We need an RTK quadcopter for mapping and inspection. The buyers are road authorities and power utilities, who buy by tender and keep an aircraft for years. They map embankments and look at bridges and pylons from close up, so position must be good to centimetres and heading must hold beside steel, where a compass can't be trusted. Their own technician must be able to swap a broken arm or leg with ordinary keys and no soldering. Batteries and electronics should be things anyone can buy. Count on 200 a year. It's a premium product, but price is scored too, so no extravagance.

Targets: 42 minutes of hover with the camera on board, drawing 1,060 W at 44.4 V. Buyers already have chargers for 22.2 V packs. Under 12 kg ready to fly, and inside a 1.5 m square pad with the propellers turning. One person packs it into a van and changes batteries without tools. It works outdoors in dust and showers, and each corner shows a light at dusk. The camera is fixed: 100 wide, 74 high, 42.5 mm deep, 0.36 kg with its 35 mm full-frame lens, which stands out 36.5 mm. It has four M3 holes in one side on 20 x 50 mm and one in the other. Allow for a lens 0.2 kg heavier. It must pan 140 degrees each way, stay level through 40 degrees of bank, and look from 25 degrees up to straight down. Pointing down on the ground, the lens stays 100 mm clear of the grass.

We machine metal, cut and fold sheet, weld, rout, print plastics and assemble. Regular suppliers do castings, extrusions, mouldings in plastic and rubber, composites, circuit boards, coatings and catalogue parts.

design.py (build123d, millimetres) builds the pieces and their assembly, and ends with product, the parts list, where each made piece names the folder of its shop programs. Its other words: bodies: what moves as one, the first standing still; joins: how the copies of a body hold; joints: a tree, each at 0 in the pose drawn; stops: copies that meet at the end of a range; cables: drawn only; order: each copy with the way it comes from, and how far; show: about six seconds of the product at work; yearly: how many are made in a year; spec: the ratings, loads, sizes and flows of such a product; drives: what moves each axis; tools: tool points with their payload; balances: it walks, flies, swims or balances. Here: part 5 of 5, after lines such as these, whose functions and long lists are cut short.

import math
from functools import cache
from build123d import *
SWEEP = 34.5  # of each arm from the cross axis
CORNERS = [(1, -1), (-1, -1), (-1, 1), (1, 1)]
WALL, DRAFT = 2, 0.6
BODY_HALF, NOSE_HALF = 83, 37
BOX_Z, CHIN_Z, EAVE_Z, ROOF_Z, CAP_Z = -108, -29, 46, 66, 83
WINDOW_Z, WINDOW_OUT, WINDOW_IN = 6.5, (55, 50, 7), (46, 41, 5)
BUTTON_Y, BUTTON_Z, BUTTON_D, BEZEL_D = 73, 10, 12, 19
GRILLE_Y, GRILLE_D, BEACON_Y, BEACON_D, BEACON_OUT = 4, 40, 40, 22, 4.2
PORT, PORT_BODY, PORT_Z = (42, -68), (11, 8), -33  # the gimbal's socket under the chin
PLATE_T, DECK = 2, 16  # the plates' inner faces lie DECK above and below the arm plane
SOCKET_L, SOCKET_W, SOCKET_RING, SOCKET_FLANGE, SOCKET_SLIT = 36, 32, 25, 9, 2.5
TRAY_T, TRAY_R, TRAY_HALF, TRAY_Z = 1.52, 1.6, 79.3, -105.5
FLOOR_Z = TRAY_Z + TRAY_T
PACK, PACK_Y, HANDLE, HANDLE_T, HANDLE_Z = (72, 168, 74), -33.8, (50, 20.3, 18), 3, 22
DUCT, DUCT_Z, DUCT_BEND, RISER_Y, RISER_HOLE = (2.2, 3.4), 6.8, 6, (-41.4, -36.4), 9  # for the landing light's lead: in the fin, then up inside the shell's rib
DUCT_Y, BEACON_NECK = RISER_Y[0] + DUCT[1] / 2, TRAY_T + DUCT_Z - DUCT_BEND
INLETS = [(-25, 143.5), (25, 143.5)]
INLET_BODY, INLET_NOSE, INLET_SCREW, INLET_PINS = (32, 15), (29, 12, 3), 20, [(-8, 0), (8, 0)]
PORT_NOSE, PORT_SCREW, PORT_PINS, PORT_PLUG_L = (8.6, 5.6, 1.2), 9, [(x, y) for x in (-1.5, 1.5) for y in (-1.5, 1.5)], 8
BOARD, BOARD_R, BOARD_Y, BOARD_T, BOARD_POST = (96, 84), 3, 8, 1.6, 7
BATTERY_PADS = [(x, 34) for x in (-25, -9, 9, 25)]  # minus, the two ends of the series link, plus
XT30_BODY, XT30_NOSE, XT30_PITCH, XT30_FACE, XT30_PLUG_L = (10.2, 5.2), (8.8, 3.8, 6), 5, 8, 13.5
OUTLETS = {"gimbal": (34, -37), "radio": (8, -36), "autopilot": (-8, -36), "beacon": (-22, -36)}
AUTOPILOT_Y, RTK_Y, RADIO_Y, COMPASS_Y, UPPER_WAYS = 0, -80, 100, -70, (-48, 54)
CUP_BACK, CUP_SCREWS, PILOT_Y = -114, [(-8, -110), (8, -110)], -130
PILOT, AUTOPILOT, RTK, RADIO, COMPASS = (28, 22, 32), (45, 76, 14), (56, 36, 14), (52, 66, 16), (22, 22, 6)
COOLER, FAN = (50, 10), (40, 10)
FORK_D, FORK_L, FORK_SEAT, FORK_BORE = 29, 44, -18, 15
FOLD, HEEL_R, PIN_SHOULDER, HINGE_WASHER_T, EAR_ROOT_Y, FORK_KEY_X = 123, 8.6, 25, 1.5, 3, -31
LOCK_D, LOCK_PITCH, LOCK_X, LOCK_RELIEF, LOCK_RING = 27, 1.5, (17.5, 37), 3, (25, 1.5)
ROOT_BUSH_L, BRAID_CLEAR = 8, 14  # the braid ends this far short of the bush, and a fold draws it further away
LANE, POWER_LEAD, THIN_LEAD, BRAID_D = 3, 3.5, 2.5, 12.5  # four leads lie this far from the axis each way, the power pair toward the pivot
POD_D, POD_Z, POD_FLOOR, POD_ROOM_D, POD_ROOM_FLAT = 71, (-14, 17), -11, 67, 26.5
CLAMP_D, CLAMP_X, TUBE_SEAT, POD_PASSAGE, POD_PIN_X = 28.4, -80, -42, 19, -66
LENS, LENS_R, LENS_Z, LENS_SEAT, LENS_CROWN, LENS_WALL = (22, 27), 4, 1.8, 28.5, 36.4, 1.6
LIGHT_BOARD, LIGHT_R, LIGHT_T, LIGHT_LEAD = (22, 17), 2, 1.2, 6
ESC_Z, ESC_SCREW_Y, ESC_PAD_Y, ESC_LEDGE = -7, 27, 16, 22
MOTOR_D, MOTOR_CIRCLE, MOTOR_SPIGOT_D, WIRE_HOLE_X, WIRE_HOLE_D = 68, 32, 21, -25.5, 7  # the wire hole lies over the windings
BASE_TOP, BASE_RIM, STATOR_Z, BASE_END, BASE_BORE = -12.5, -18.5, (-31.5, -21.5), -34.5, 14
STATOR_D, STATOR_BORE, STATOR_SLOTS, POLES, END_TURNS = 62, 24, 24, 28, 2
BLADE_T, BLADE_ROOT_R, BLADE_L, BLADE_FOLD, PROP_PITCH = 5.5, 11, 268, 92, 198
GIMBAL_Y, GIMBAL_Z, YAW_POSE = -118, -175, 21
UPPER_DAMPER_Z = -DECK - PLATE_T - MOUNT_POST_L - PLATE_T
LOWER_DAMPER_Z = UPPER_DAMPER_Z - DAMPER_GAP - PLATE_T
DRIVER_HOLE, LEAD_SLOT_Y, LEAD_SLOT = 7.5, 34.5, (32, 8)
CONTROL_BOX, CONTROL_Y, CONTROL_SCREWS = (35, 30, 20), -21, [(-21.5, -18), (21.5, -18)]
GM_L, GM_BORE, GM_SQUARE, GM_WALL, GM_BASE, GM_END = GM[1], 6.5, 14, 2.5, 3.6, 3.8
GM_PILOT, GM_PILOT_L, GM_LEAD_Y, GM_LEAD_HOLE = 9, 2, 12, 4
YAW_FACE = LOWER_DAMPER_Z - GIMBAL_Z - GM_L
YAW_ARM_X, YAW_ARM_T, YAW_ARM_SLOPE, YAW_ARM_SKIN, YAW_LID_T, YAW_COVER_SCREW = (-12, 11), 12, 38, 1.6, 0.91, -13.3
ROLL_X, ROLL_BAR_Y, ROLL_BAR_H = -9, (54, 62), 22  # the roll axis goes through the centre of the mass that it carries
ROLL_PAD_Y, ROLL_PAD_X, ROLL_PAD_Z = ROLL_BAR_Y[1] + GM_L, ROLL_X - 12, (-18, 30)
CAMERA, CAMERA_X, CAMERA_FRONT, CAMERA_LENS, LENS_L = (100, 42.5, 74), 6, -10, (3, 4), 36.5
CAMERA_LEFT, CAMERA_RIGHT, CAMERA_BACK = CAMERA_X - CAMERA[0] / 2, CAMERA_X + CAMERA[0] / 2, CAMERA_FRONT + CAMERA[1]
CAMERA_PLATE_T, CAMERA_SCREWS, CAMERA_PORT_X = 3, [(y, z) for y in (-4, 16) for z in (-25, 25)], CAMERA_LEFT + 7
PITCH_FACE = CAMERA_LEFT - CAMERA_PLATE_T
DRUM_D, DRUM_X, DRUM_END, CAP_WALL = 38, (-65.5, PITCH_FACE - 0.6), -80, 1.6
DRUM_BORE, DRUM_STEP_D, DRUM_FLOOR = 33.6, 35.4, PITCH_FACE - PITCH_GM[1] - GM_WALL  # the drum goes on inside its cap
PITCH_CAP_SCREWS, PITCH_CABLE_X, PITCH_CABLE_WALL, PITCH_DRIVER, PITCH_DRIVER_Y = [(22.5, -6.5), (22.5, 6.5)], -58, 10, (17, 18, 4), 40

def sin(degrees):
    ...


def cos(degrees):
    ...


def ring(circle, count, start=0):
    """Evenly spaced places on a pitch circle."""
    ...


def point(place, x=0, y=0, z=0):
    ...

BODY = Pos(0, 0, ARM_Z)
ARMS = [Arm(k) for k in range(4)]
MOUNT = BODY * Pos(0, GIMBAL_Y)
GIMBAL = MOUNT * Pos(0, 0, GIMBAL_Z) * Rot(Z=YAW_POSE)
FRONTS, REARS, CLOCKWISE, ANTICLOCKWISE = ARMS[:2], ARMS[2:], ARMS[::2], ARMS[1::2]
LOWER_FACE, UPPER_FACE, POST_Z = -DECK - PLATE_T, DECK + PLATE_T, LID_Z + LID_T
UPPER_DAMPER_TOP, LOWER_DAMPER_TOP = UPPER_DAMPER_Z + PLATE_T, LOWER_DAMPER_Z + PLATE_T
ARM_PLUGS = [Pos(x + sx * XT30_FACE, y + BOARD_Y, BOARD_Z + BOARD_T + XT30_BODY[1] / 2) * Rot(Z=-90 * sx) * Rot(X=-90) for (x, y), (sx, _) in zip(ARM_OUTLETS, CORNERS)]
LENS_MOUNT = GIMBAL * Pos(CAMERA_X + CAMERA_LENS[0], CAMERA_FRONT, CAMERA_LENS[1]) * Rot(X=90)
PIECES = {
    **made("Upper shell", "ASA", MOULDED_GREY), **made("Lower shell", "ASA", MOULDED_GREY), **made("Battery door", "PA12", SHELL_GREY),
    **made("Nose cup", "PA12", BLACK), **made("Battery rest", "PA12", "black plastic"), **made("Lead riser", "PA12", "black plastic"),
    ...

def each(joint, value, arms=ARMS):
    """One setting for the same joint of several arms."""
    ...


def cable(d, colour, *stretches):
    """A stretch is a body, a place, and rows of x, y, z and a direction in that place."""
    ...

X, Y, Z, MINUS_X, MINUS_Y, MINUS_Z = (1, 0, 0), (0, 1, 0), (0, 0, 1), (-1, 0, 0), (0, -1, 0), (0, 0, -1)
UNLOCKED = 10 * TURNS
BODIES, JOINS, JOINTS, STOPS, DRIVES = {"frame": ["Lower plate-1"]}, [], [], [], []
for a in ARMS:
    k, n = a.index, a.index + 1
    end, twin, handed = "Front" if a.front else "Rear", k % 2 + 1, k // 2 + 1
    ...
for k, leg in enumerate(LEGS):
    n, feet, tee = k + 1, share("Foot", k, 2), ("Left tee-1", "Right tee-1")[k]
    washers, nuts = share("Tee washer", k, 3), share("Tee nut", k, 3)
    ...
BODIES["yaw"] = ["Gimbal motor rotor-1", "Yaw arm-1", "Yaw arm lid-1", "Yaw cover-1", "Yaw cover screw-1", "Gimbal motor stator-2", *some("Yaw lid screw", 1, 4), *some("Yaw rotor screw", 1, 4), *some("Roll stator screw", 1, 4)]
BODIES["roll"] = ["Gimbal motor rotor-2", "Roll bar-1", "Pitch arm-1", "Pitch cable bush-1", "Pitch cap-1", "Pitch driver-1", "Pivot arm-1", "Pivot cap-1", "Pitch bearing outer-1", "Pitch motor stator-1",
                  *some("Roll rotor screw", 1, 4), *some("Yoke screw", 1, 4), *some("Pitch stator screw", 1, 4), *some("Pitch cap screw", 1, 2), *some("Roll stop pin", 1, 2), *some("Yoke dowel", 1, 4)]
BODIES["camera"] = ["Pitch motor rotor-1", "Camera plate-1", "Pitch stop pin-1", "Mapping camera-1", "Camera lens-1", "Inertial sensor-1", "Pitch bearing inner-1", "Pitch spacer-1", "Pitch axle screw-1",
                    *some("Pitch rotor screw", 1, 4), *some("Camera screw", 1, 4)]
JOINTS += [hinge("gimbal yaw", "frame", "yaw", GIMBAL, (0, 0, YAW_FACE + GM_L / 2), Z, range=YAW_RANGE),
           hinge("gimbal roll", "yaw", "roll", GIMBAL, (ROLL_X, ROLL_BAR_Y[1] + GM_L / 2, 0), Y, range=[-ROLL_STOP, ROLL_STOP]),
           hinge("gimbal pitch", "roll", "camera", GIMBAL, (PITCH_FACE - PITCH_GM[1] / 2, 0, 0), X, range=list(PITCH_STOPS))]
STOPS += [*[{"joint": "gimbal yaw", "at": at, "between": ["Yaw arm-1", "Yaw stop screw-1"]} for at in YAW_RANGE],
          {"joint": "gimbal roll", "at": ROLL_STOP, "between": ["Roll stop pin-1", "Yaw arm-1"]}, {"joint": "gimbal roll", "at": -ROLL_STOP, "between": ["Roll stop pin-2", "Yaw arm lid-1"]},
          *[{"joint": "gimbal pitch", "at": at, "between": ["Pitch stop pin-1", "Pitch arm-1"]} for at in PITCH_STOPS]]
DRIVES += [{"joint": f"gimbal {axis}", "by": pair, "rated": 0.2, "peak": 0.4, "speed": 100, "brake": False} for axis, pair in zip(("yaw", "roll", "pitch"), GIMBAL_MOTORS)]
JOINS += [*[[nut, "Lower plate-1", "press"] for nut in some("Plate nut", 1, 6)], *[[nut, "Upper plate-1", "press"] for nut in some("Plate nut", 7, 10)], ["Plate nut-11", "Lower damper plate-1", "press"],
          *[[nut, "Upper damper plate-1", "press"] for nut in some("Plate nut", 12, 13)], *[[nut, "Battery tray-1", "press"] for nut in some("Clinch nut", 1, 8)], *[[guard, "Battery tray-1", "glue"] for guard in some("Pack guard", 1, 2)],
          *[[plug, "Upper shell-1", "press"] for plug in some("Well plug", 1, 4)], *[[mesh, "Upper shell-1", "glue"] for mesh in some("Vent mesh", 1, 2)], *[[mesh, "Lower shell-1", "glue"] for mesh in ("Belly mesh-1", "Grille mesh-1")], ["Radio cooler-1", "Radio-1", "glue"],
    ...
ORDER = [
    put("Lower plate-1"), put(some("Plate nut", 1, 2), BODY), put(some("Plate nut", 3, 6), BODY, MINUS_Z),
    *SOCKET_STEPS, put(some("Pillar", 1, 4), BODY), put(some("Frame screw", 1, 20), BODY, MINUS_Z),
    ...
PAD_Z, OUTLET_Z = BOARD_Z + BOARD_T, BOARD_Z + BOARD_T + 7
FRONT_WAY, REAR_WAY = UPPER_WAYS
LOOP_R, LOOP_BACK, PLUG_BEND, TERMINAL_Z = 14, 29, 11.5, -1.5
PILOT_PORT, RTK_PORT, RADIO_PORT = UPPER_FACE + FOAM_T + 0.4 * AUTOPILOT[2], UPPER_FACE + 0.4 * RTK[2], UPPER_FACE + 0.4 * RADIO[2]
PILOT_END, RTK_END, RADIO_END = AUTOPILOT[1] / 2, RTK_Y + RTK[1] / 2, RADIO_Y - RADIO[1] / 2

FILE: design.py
COOLER_TOP = UPPER_FACE + RADIO[2] + COOLER[1] + FAN[1] / 2
CABLES = []


def slack_loop(arm, lane, z):
    """The bend behind a socket, on a lane counted toward the pivot: rows on the arm's axis, from where it runs across the body."""
    r, h = LOOP_R - lane, arm.hand
    return [(-LOOP_BACK - r * sin(turn), h * (LOOP_R - r * cos(turn)), z, cos(turn), -h * sin(turn), 0) for turn in (180 - SWEEP, 90 - SWEEP / 2, 0)]


def service_loop(x, y, radius, heights, start):
    """Rows a quarter turn apart, clockwise from above."""
    fall = (heights[-1] - heights[0]) / (len(heights) - 1) / (radius * math.pi / 2)
    return [(x + radius * cos(start - 90 * k), y + radius * sin(start - 90 * k), z, sin(start - 90 * k), -cos(start - 90 * k), fall) for k, z in enumerate(heights)]


def through_arm(arm, lane, z):
    """One lane from the loop, through the socket and over the hinge, to the pod."""
    body, y = f"arm {arm.index + 1}", arm.hand * lane
    return [("frame", arm.axis, *slack_loop(arm, lane, z), (-SOCKET_L / 2, y, z, *X)), ("frame", arm.hinge, (FORK_SEAT, y, z, *X)), (body, arm.hinge, (LOCK_X[0], y, z, *X)), (body, arm.pod, (TUBE_SEAT, y, z, *X))]


for a in ARMS:
    (sx, sy), h, body = CORNERS[a.index], a.hand, f"arm {a.index + 1}"
    way_y = FRONT_WAY if a.front else REAR_WAY
    loop_x, loop_y, _ = point(a.axis_plan, *slack_loop(a, LANE, 0)[0][:3])
    for colour, pin, z, terminal in zip(("red", "black"), ring(XT30_PITCH, 2), (-LANE, LANE), (7, 2.5)):
        x, y, plug_z = point(ARM_PLUGS[a.index], *pin, XT30_PLUG_L)
        run = x + sx * (PLUG_BEND + z / 2 + 1.5)
        rows = [(x, y, plug_z, sx, 0, 0), (run, y + sy * abs(run - x), (plug_z + z) / 2, 0, sy, (z - plug_z) / 30), (run, loop_y - sy * LOOP_R, z, 0, sy, 0), (run - sx * LOOP_R, loop_y, z, -sx, 0, 0)]
        CABLES += [cable(POWER_LEAD, colour, ("frame", BODY, *rows), *through_arm(a, LANE, z), (body, a.pod, (-16, h * terminal, TERMINAL_Z, *X)))]
    CABLES += [cable(BRAID_D, "black", ("frame", a.axis, (ROOT_BUSH_L + BRAID_CLEAR - SOCKET_L / 2, 0, 0, *X)), ("frame", a.hinge, (FORK_SEAT, 0, 0, *X)), (body, a.hinge, (LOCK_X[0], 0, 0, *X)))]
    turn = lambda z: [(loop_x + sx * 10, loop_y - sy * 22, z + 4, sx, 0, -0.3), (loop_x + sx * 18, loop_y - sy * 14, z + 1, 0, sy, -0.2), (loop_x + sx * 10, loop_y - sy * 2 * LANE, z, -sx, 0, 0)]
    rows = [(sx * 4, sy * PILOT_END, PILOT_PORT, 0, sy, 0), (sx * 4, way_y, DECK + 1, *MINUS_Z), *turn(-LANE)]
    CABLES += [cable(THIN_LEAD, "grey", ("frame", BODY, *rows), *through_arm(a, -LANE, -LANE), (body, a.pod, (-16, -h * 5, TERMINAL_Z, *X)))]
    start = (sx * 15, RTK_END, RTK_PORT, *Y) if a.front else (sx * 15, RADIO_END, RADIO_PORT, *MINUS_Y)
    rows = [start, (sx * 15, way_y + 3 * sy, DECK + 1, *MINUS_Z), *turn(LANE)]
    CABLES += [cable(THIN_LEAD, "black", ("frame", BODY, *rows), *through_arm(a, -LANE, LANE), (body, a.pod, (-9, 0, LANE, *X), (0, 0, 12, *Z), (0, 0, POST_Z - 3, *Z)))]
    for x, y in ring(3.6, 3):
        rows = [(WIRE_HOLE_X + x, y, STATOR_Z[1] + END_TURNS, *Z), (WIRE_HOLE_X + x, y, POD_FLOOR - 1, *Z), (-16, 1.5 * y, ESC_Z + 2, *X)]
        CABLES += [cable(2.2, "black", (body, a.pod, *rows))]
    CABLES += [cable(2, "white", (body, a.pod, (13, 0, ESC_Z + 6, *Z), (22, 0, LENS_Z + LIGHT_LEAD, *X), (LENS_SEAT, 0, LENS_Z + LIGHT_LEAD, *X)))]

PACK_END, PLUG_END, INLET_TOP = PACK_Y + PACK[1], -DECK - 22.5, 10.5 - DECK
for (x, y), colour, (pad_x, pad_y) in zip([(x + pin, y) for x, y in INLETS for pin, _ in INLET_PINS], 2 * ("black", "red"), BATTERY_PADS):
    s, arch, sag = math.copysign(1, x), DECK - 3.1, -56.5 if abs(x) > INLETS[1][0] else -62.5
    CABLES += [cable(6, colour, ("frame", BODY, (x, y, INLET_TOP, -0.2 * s, -0.5, 1), (pad_x, y - 30, arch - 2, *MINUS_Y), (pad_x, pad_y + BOARD_Y + 22, arch, *MINUS_Y), (pad_x, pad_y + BOARD_Y, PAD_Z, *MINUS_Z))),
               cable(6, colour, ("frame", BODY, (x, y, PLUG_END, *MINUS_Z), (x + s * (PLUG_END - sag), y, sag, s, 0, 0), (s * 70, PACK_END, sag, 0.8 * s, -0.6, 0)))]
for x, y in INLETS:
    s, deck = math.copysign(1, x), UPPER_FACE + 4
    CABLES += [cable(2, "grey", ("frame", BODY, (x, y, PLUG_END, *MINUS_Z), (x, PACK_END, PLUG_END - 9, *MINUS_Y))),
               cable(2, "grey", ("frame", BODY, (x, y + 3, INLET_TOP, *Z), (s * 29, y + 3, 12, *Z), (s * 31, y - 7, deck, *MINUS_Y), (s * 31, 70, deck, *MINUS_Y), (s * 18, PILOT_END, PILOT_PORT, *MINUS_Y)))]

outlet = lambda name: (OUTLETS[name][0], OUTLETS[name][1] + BOARD_Y, OUTLET_Z, *Z)
CONTROLLER_PORT = (CONTROL_Y + 5, UPPER_DAMPER_TOP + 5)
POWER_PIN, CAN_PIN = [(PORT[0] + x, PORT[1]) for x in (1.5, -1.5)]
PORT_TOP, PORT_END = 5 - DECK, PORT_Z - PORT_PLUG_L
CABLES += [
    cable(2.6, "red", ("frame", BODY, (*outlet("gimbal")[:2], PAD_Z, *Z), (36, -40, 11, 0.25, -1, 0), (41, -58, 11, 0.25, -1, 0), (*POWER_PIN, 1, *MINUS_Z), (*POWER_PIN, PORT_TOP, *MINUS_Z))),
    cable(2.2, "black", ("frame", BODY, (11, -PILOT_END, PILOT_PORT, *MINUS_Y), (16, FRONT_WAY, DECK + 1, 0.6, 0, -0.8), (28, -53, 11, 0.75, -0.65, 0), (*CAN_PIN, -1, *MINUS_Z), (*CAN_PIN, PORT_TOP, *MINUS_Z))),
    cable(2.6, "red", ("frame", BODY, (*POWER_PIN, PORT_END, *MINUS_Z), (PORT[0], PORT[1] - 2, -72, *MINUS_Z), (27, -74, -89, -1, -0.4, 0)),
          ("frame", MOUNT, (11, LEAD_SLOT_Y, LOWER_DAMPER_Z, 0, -0.2, 1), (8, 6, CONTROLLER_PORT[1], *MINUS_Y), (8, *CONTROLLER_PORT, *MINUS_Y))),
    cable(2.2, "black", ("frame", BODY, (*CAN_PIN, PORT_END, *MINUS_Z)),
          ("frame", MOUNT, (35, 42, CONTROLLER_PORT[1] - 1.5, -0.55, -0.85, 0), (16, 16, CONTROLLER_PORT[1] + 2.5, -0.6, -0.8, 0), (6, -6, CONTROLLER_PORT[1] + 2.5, *MINUS_Y), (6, CONTROLLER_PORT[0], CONTROLLER_PORT[1] + 2.5, *MINUS_Y))),
    cable(2.5, "orange", ("frame", BODY, outlet("radio"), (2, -17, 10, -0.3, 1, 0), (0, 40, 10, *Y), (0, REAR_WAY, DECK + 1, 0, 0.7, 0.7), (0, RADIO_END, RADIO_PORT, *Y))),
    cable(2, "red", ("frame", BODY, outlet("autopilot"), (-8, -38, 7, 0, -1, 0.2), (-8, FRONT_WAY, DECK + 1, *Z), (-8, -PILOT_END, PILOT_PORT, *Y))),
    *[cable(1, colour, ("frame", BODY, (OUTLETS["beacon"][0] + 2 * x, *outlet("beacon")[1:]), (x - 17, x - 33, 7, 0.7, -0.7, 0), (x - 8, DUCT_Y + 1 + x, 2.5, 0.8, -0.3, -0.5), (x, DUCT_Y, -DECK + 4, *MINUS_Z),
                        (x, DUCT_Y, FLOOR_Z + DUCT_Z + DUCT_BEND, *MINUS_Z), (x, DUCT_Y + DUCT_BEND, FLOOR_Z + DUCT_Z, *Y), (x, BEACON_Y - DUCT_BEND, FLOOR_Z + DUCT_Z, *Y), (x, BEACON_Y, TRAY_Z + BEACON_NECK, *MINUS_Z)))
      for x, colour in ((-0.5, "red"), (0.5, "black"))],
    cable(1.8, "black", ("frame", BODY, (BODY_HALF - 19, BUTTON_Y, BUTTON_Z, -0.7, 0, 0.7), (57, BUTTON_Y - 2, 21, -0.6, -0.2, 0.7),
                         *service_loop(48, 78, 13, (27, 29.5, 32, 34.5, 37), 270), (30, 56, 33, -0.7, -0.6, -0.3), (11, PILOT_END, PILOT_PORT, *MINUS_Y))),
    cable(2, "grey", ("frame", BODY, (0, COMPASS_Y + COMPASS[1] / 2, CAP_Z - WALL - 3, *Y), (8, -51, 75, 1, 0, -0.3), *service_loop(0, -70, 17, (69, 64, 59, 54, 49, 44, 39), 0), (-14, -PILOT_END, PILOT_PORT, *Y))),
    *[cable(1.6, colour, ("frame", BODY, (x, RTK_END, RTK_PORT, *Y), (x, -PILOT_END, PILOT_PORT, *Y))) for x, colour in ((-0.9, "red"), (0.9, "black"))],
    cable(2, "grey", ("frame", BODY, (-9, RADIO_END, RADIO_PORT, *MINUS_Y), (-11, PILOT_END, PILOT_PORT, *MINUS_Y))),
    cable(1.6, "red", ("frame", BODY, (-18, RADIO_Y - FAN[0] / 2, COOLER_TOP, *MINUS_Y), (-18, RADIO_END - 11, UPPER_FACE + RADIO[2] + 2, *MINUS_Z), (-18, RADIO_END, RADIO_PORT, *Y))),
    cable(2, "yellow", ("frame", BODY, (0, PILOT_Y + PILOT[1] / 2, WINDOW_Z, *Y), (0, CUP_BACK + 10, WINDOW_Z, *Y), (0, -60, 12, *Y), (3, 40, 13.3, *Y), (4, REAR_WAY, DECK + 1, 0, 0.7, 0.7), (6, RADIO_END, RADIO_PORT, *Y)))]

SLOPE, BEND, MOTOR_LEAD, ROLL_RUN, ARM_RUN = (0, cos(YAW_ARM_SLOPE), -sin(YAW_ARM_SLOPE)), 6, 1.8, ROLL_BAR_Y[1] - 5, ROLL_PAD_Y + 7.5
CAP_FLOOR, DRIVER_EDGE = DRUM_END + CAP_WALL, PITCH_DRIVER_Y - PITCH_DRIVER[1] / 2


def down_yaw_arm(x):
    """One lane from the controller through the yaw shaft and down the arm."""
    return [("frame", MOUNT, (x - 5, *CONTROLLER_PORT, *Y), (x - 2, -8, CONTROLLER_PORT[1], *Y), (x, 0, UPPER_DAMPER_Z - 2, *MINUS_Z), (x, 0, LOWER_DAMPER_Z - 3, *MINUS_Z)),
            ("yaw", GIMBAL, (x, 0, YAW_FACE + 1.4, *MINUS_Z), (x, BEND, YAW_FACE + 1.4 - BEND, *Y), (x, 26, YAW_FACE - 1.5, *Y), (x, 42, YAW_FACE - 9, *SLOPE),
             (x + ROLL_X / 2, 75, YAW_FACE - 34.5, *SLOPE), (x + ROLL_X + 2, ARM_RUN, 26, *MINUS_Z))]


CABLES += [
    cable(MOTOR_LEAD, "black", ("frame", MOUNT, (0, GM_LEAD_Y, LOWER_DAMPER_Z + GM_WALL, *Z), (3, GM_LEAD_Y, UPPER_DAMPER_Z - 3, 0.2, 0, 1), (4.2, 4, UPPER_DAMPER_TOP + 3, *MINUS_Y), (4.2, CONTROLLER_PORT[0], UPPER_DAMPER_TOP + 3, *MINUS_Y))),
    cable(MOTOR_LEAD, "black", *down_yaw_arm(0), ("yaw", GIMBAL, (ROLL_X, ARM_RUN + 0.8, GM_LEAD_Y + BEND, *MINUS_Z), (ROLL_X, ROLL_PAD_Y + GM_WALL, GM_LEAD_Y, *MINUS_Y))),
    cable(MOTOR_LEAD, "black", ("roll", GIMBAL, (DRUM_FLOOR, GM_LEAD_Y, 0, -0.8, 0.6, 0), (CAP_FLOOR + 1.9, GM_LEAD_Y + BEND, 0, *Y), (CAP_FLOOR + 2.4, DRIVER_EDGE, 0, *Y)))]
for s, colour in ((-1, "black"), (1, "grey")):
    x, z, port_z = s * 1.7, s * 0.7, s * 4
    CABLES += [
        cable(1.3, colour, *down_yaw_arm(x), ("yaw", GIMBAL, (ROLL_X + x, ARM_RUN, BEND, *MINUS_Z), (ROLL_X + x, ARM_RUN - BEND, 0, *MINUS_Y)),
              ("roll", GIMBAL, (ROLL_X, ROLL_BAR_Y[1], z, *MINUS_Y), (ROLL_X - 5, ROLL_RUN, z, *MINUS_X), (PITCH_CABLE_X + 5, ROLL_RUN, z, *MINUS_X), (PITCH_CABLE_X, ROLL_RUN - 5, z, *MINUS_Y),
               (PITCH_CABLE_X, 44, z, *MINUS_Y), (PITCH_CABLE_X - 5, 39, z, *MINUS_X), (CAP_FLOOR + PITCH_DRIVER[2], 39, z, *MINUS_X))),
        cable(1.3, colour, ("roll", GIMBAL, (CAP_FLOOR + 1, DRIVER_EDGE, 2.6 * z, *MINUS_Y), (CAP_FLOOR + 0.9, 4.5, z, *MINUS_Y), (CAP_FLOOR + 5.4, 0, z, *X)),
              ("camera", GIMBAL, (PITCH_FACE - 3.3, 0, z, *X), (PITCH_FACE + 1.6, 4.9, z, *Y), (PITCH_FACE + 1.6, CAMERA_BACK - 10, z, *Y), (PITCH_FACE + 1.6, CAMERA_BACK - 1.5, 0.6 * port_z, 0, 1, 0.2 * s),
               (CAMERA_LEFT + 3.6, CAMERA_BACK + 3.5, port_z, *X), (CAMERA_PORT_X, CAMERA_BACK + 3.5, port_z, *X)))]

product = {
    "name": "RTK mapping quadcopter drone",
    "yearly": 200,
    "pieces": PIECES,
    "bodies": BODIES,
    "joins": JOINS,
    "joints": JOINTS,
    "stops": STOPS,
    "drives": DRIVES,
    "tools": [{"on": "Camera lens-1", "at": point(LENS_MOUNT, z=LENS_L), "payload_kg": 0.2}],  # what a longer lens adds to the camera drawn
    "balances": True,
    "cables": CABLES,
    "order": ORDER,
    "show": [
        {"move": {**each("blade {}a", BLADE_FOLD), **each("blade {}b", BLADE_FOLD)}, "seconds": 0.7},
        {"move": {**each("rotor {}", 720), "gimbal yaw": -YAW_POSE, "gimbal pitch": 90}, "seconds": 1.1, "steady": True},
        {"move": {**each("rotor {}", 1620), "gimbal yaw": 70, "gimbal roll": 25, "gimbal pitch": 45}, "seconds": 1.2, "steady": True},
        {"move": {**each("rotor {}", 2700), "gimbal yaw": -100, "gimbal roll": -25, "gimbal pitch": 90}, "seconds": 1.5, "steady": True},
        {"move": {**each("rotor {}", 3240), "gimbal yaw": 0, "gimbal roll": 0, "gimbal pitch": 0}, "seconds": 0.9, "steady": True},
        {"move": {**each("blade {}a", 0), **each("blade {}b", 0), **each("lock {}", UNLOCKED)}, "seconds": 0.7},
        {"move": each("fold {}", FOLD, FRONTS), "seconds": 0.7},
        {"move": each("fold {}", FOLD - 10, REARS), "seconds": 0.7}],  # the rear pods come to lie beside the front arms
    "spec": {"grams": 9400, "volts": 44.4, "watts": 1060, "run_hours": 0.7, "use": "outdoor"},
}
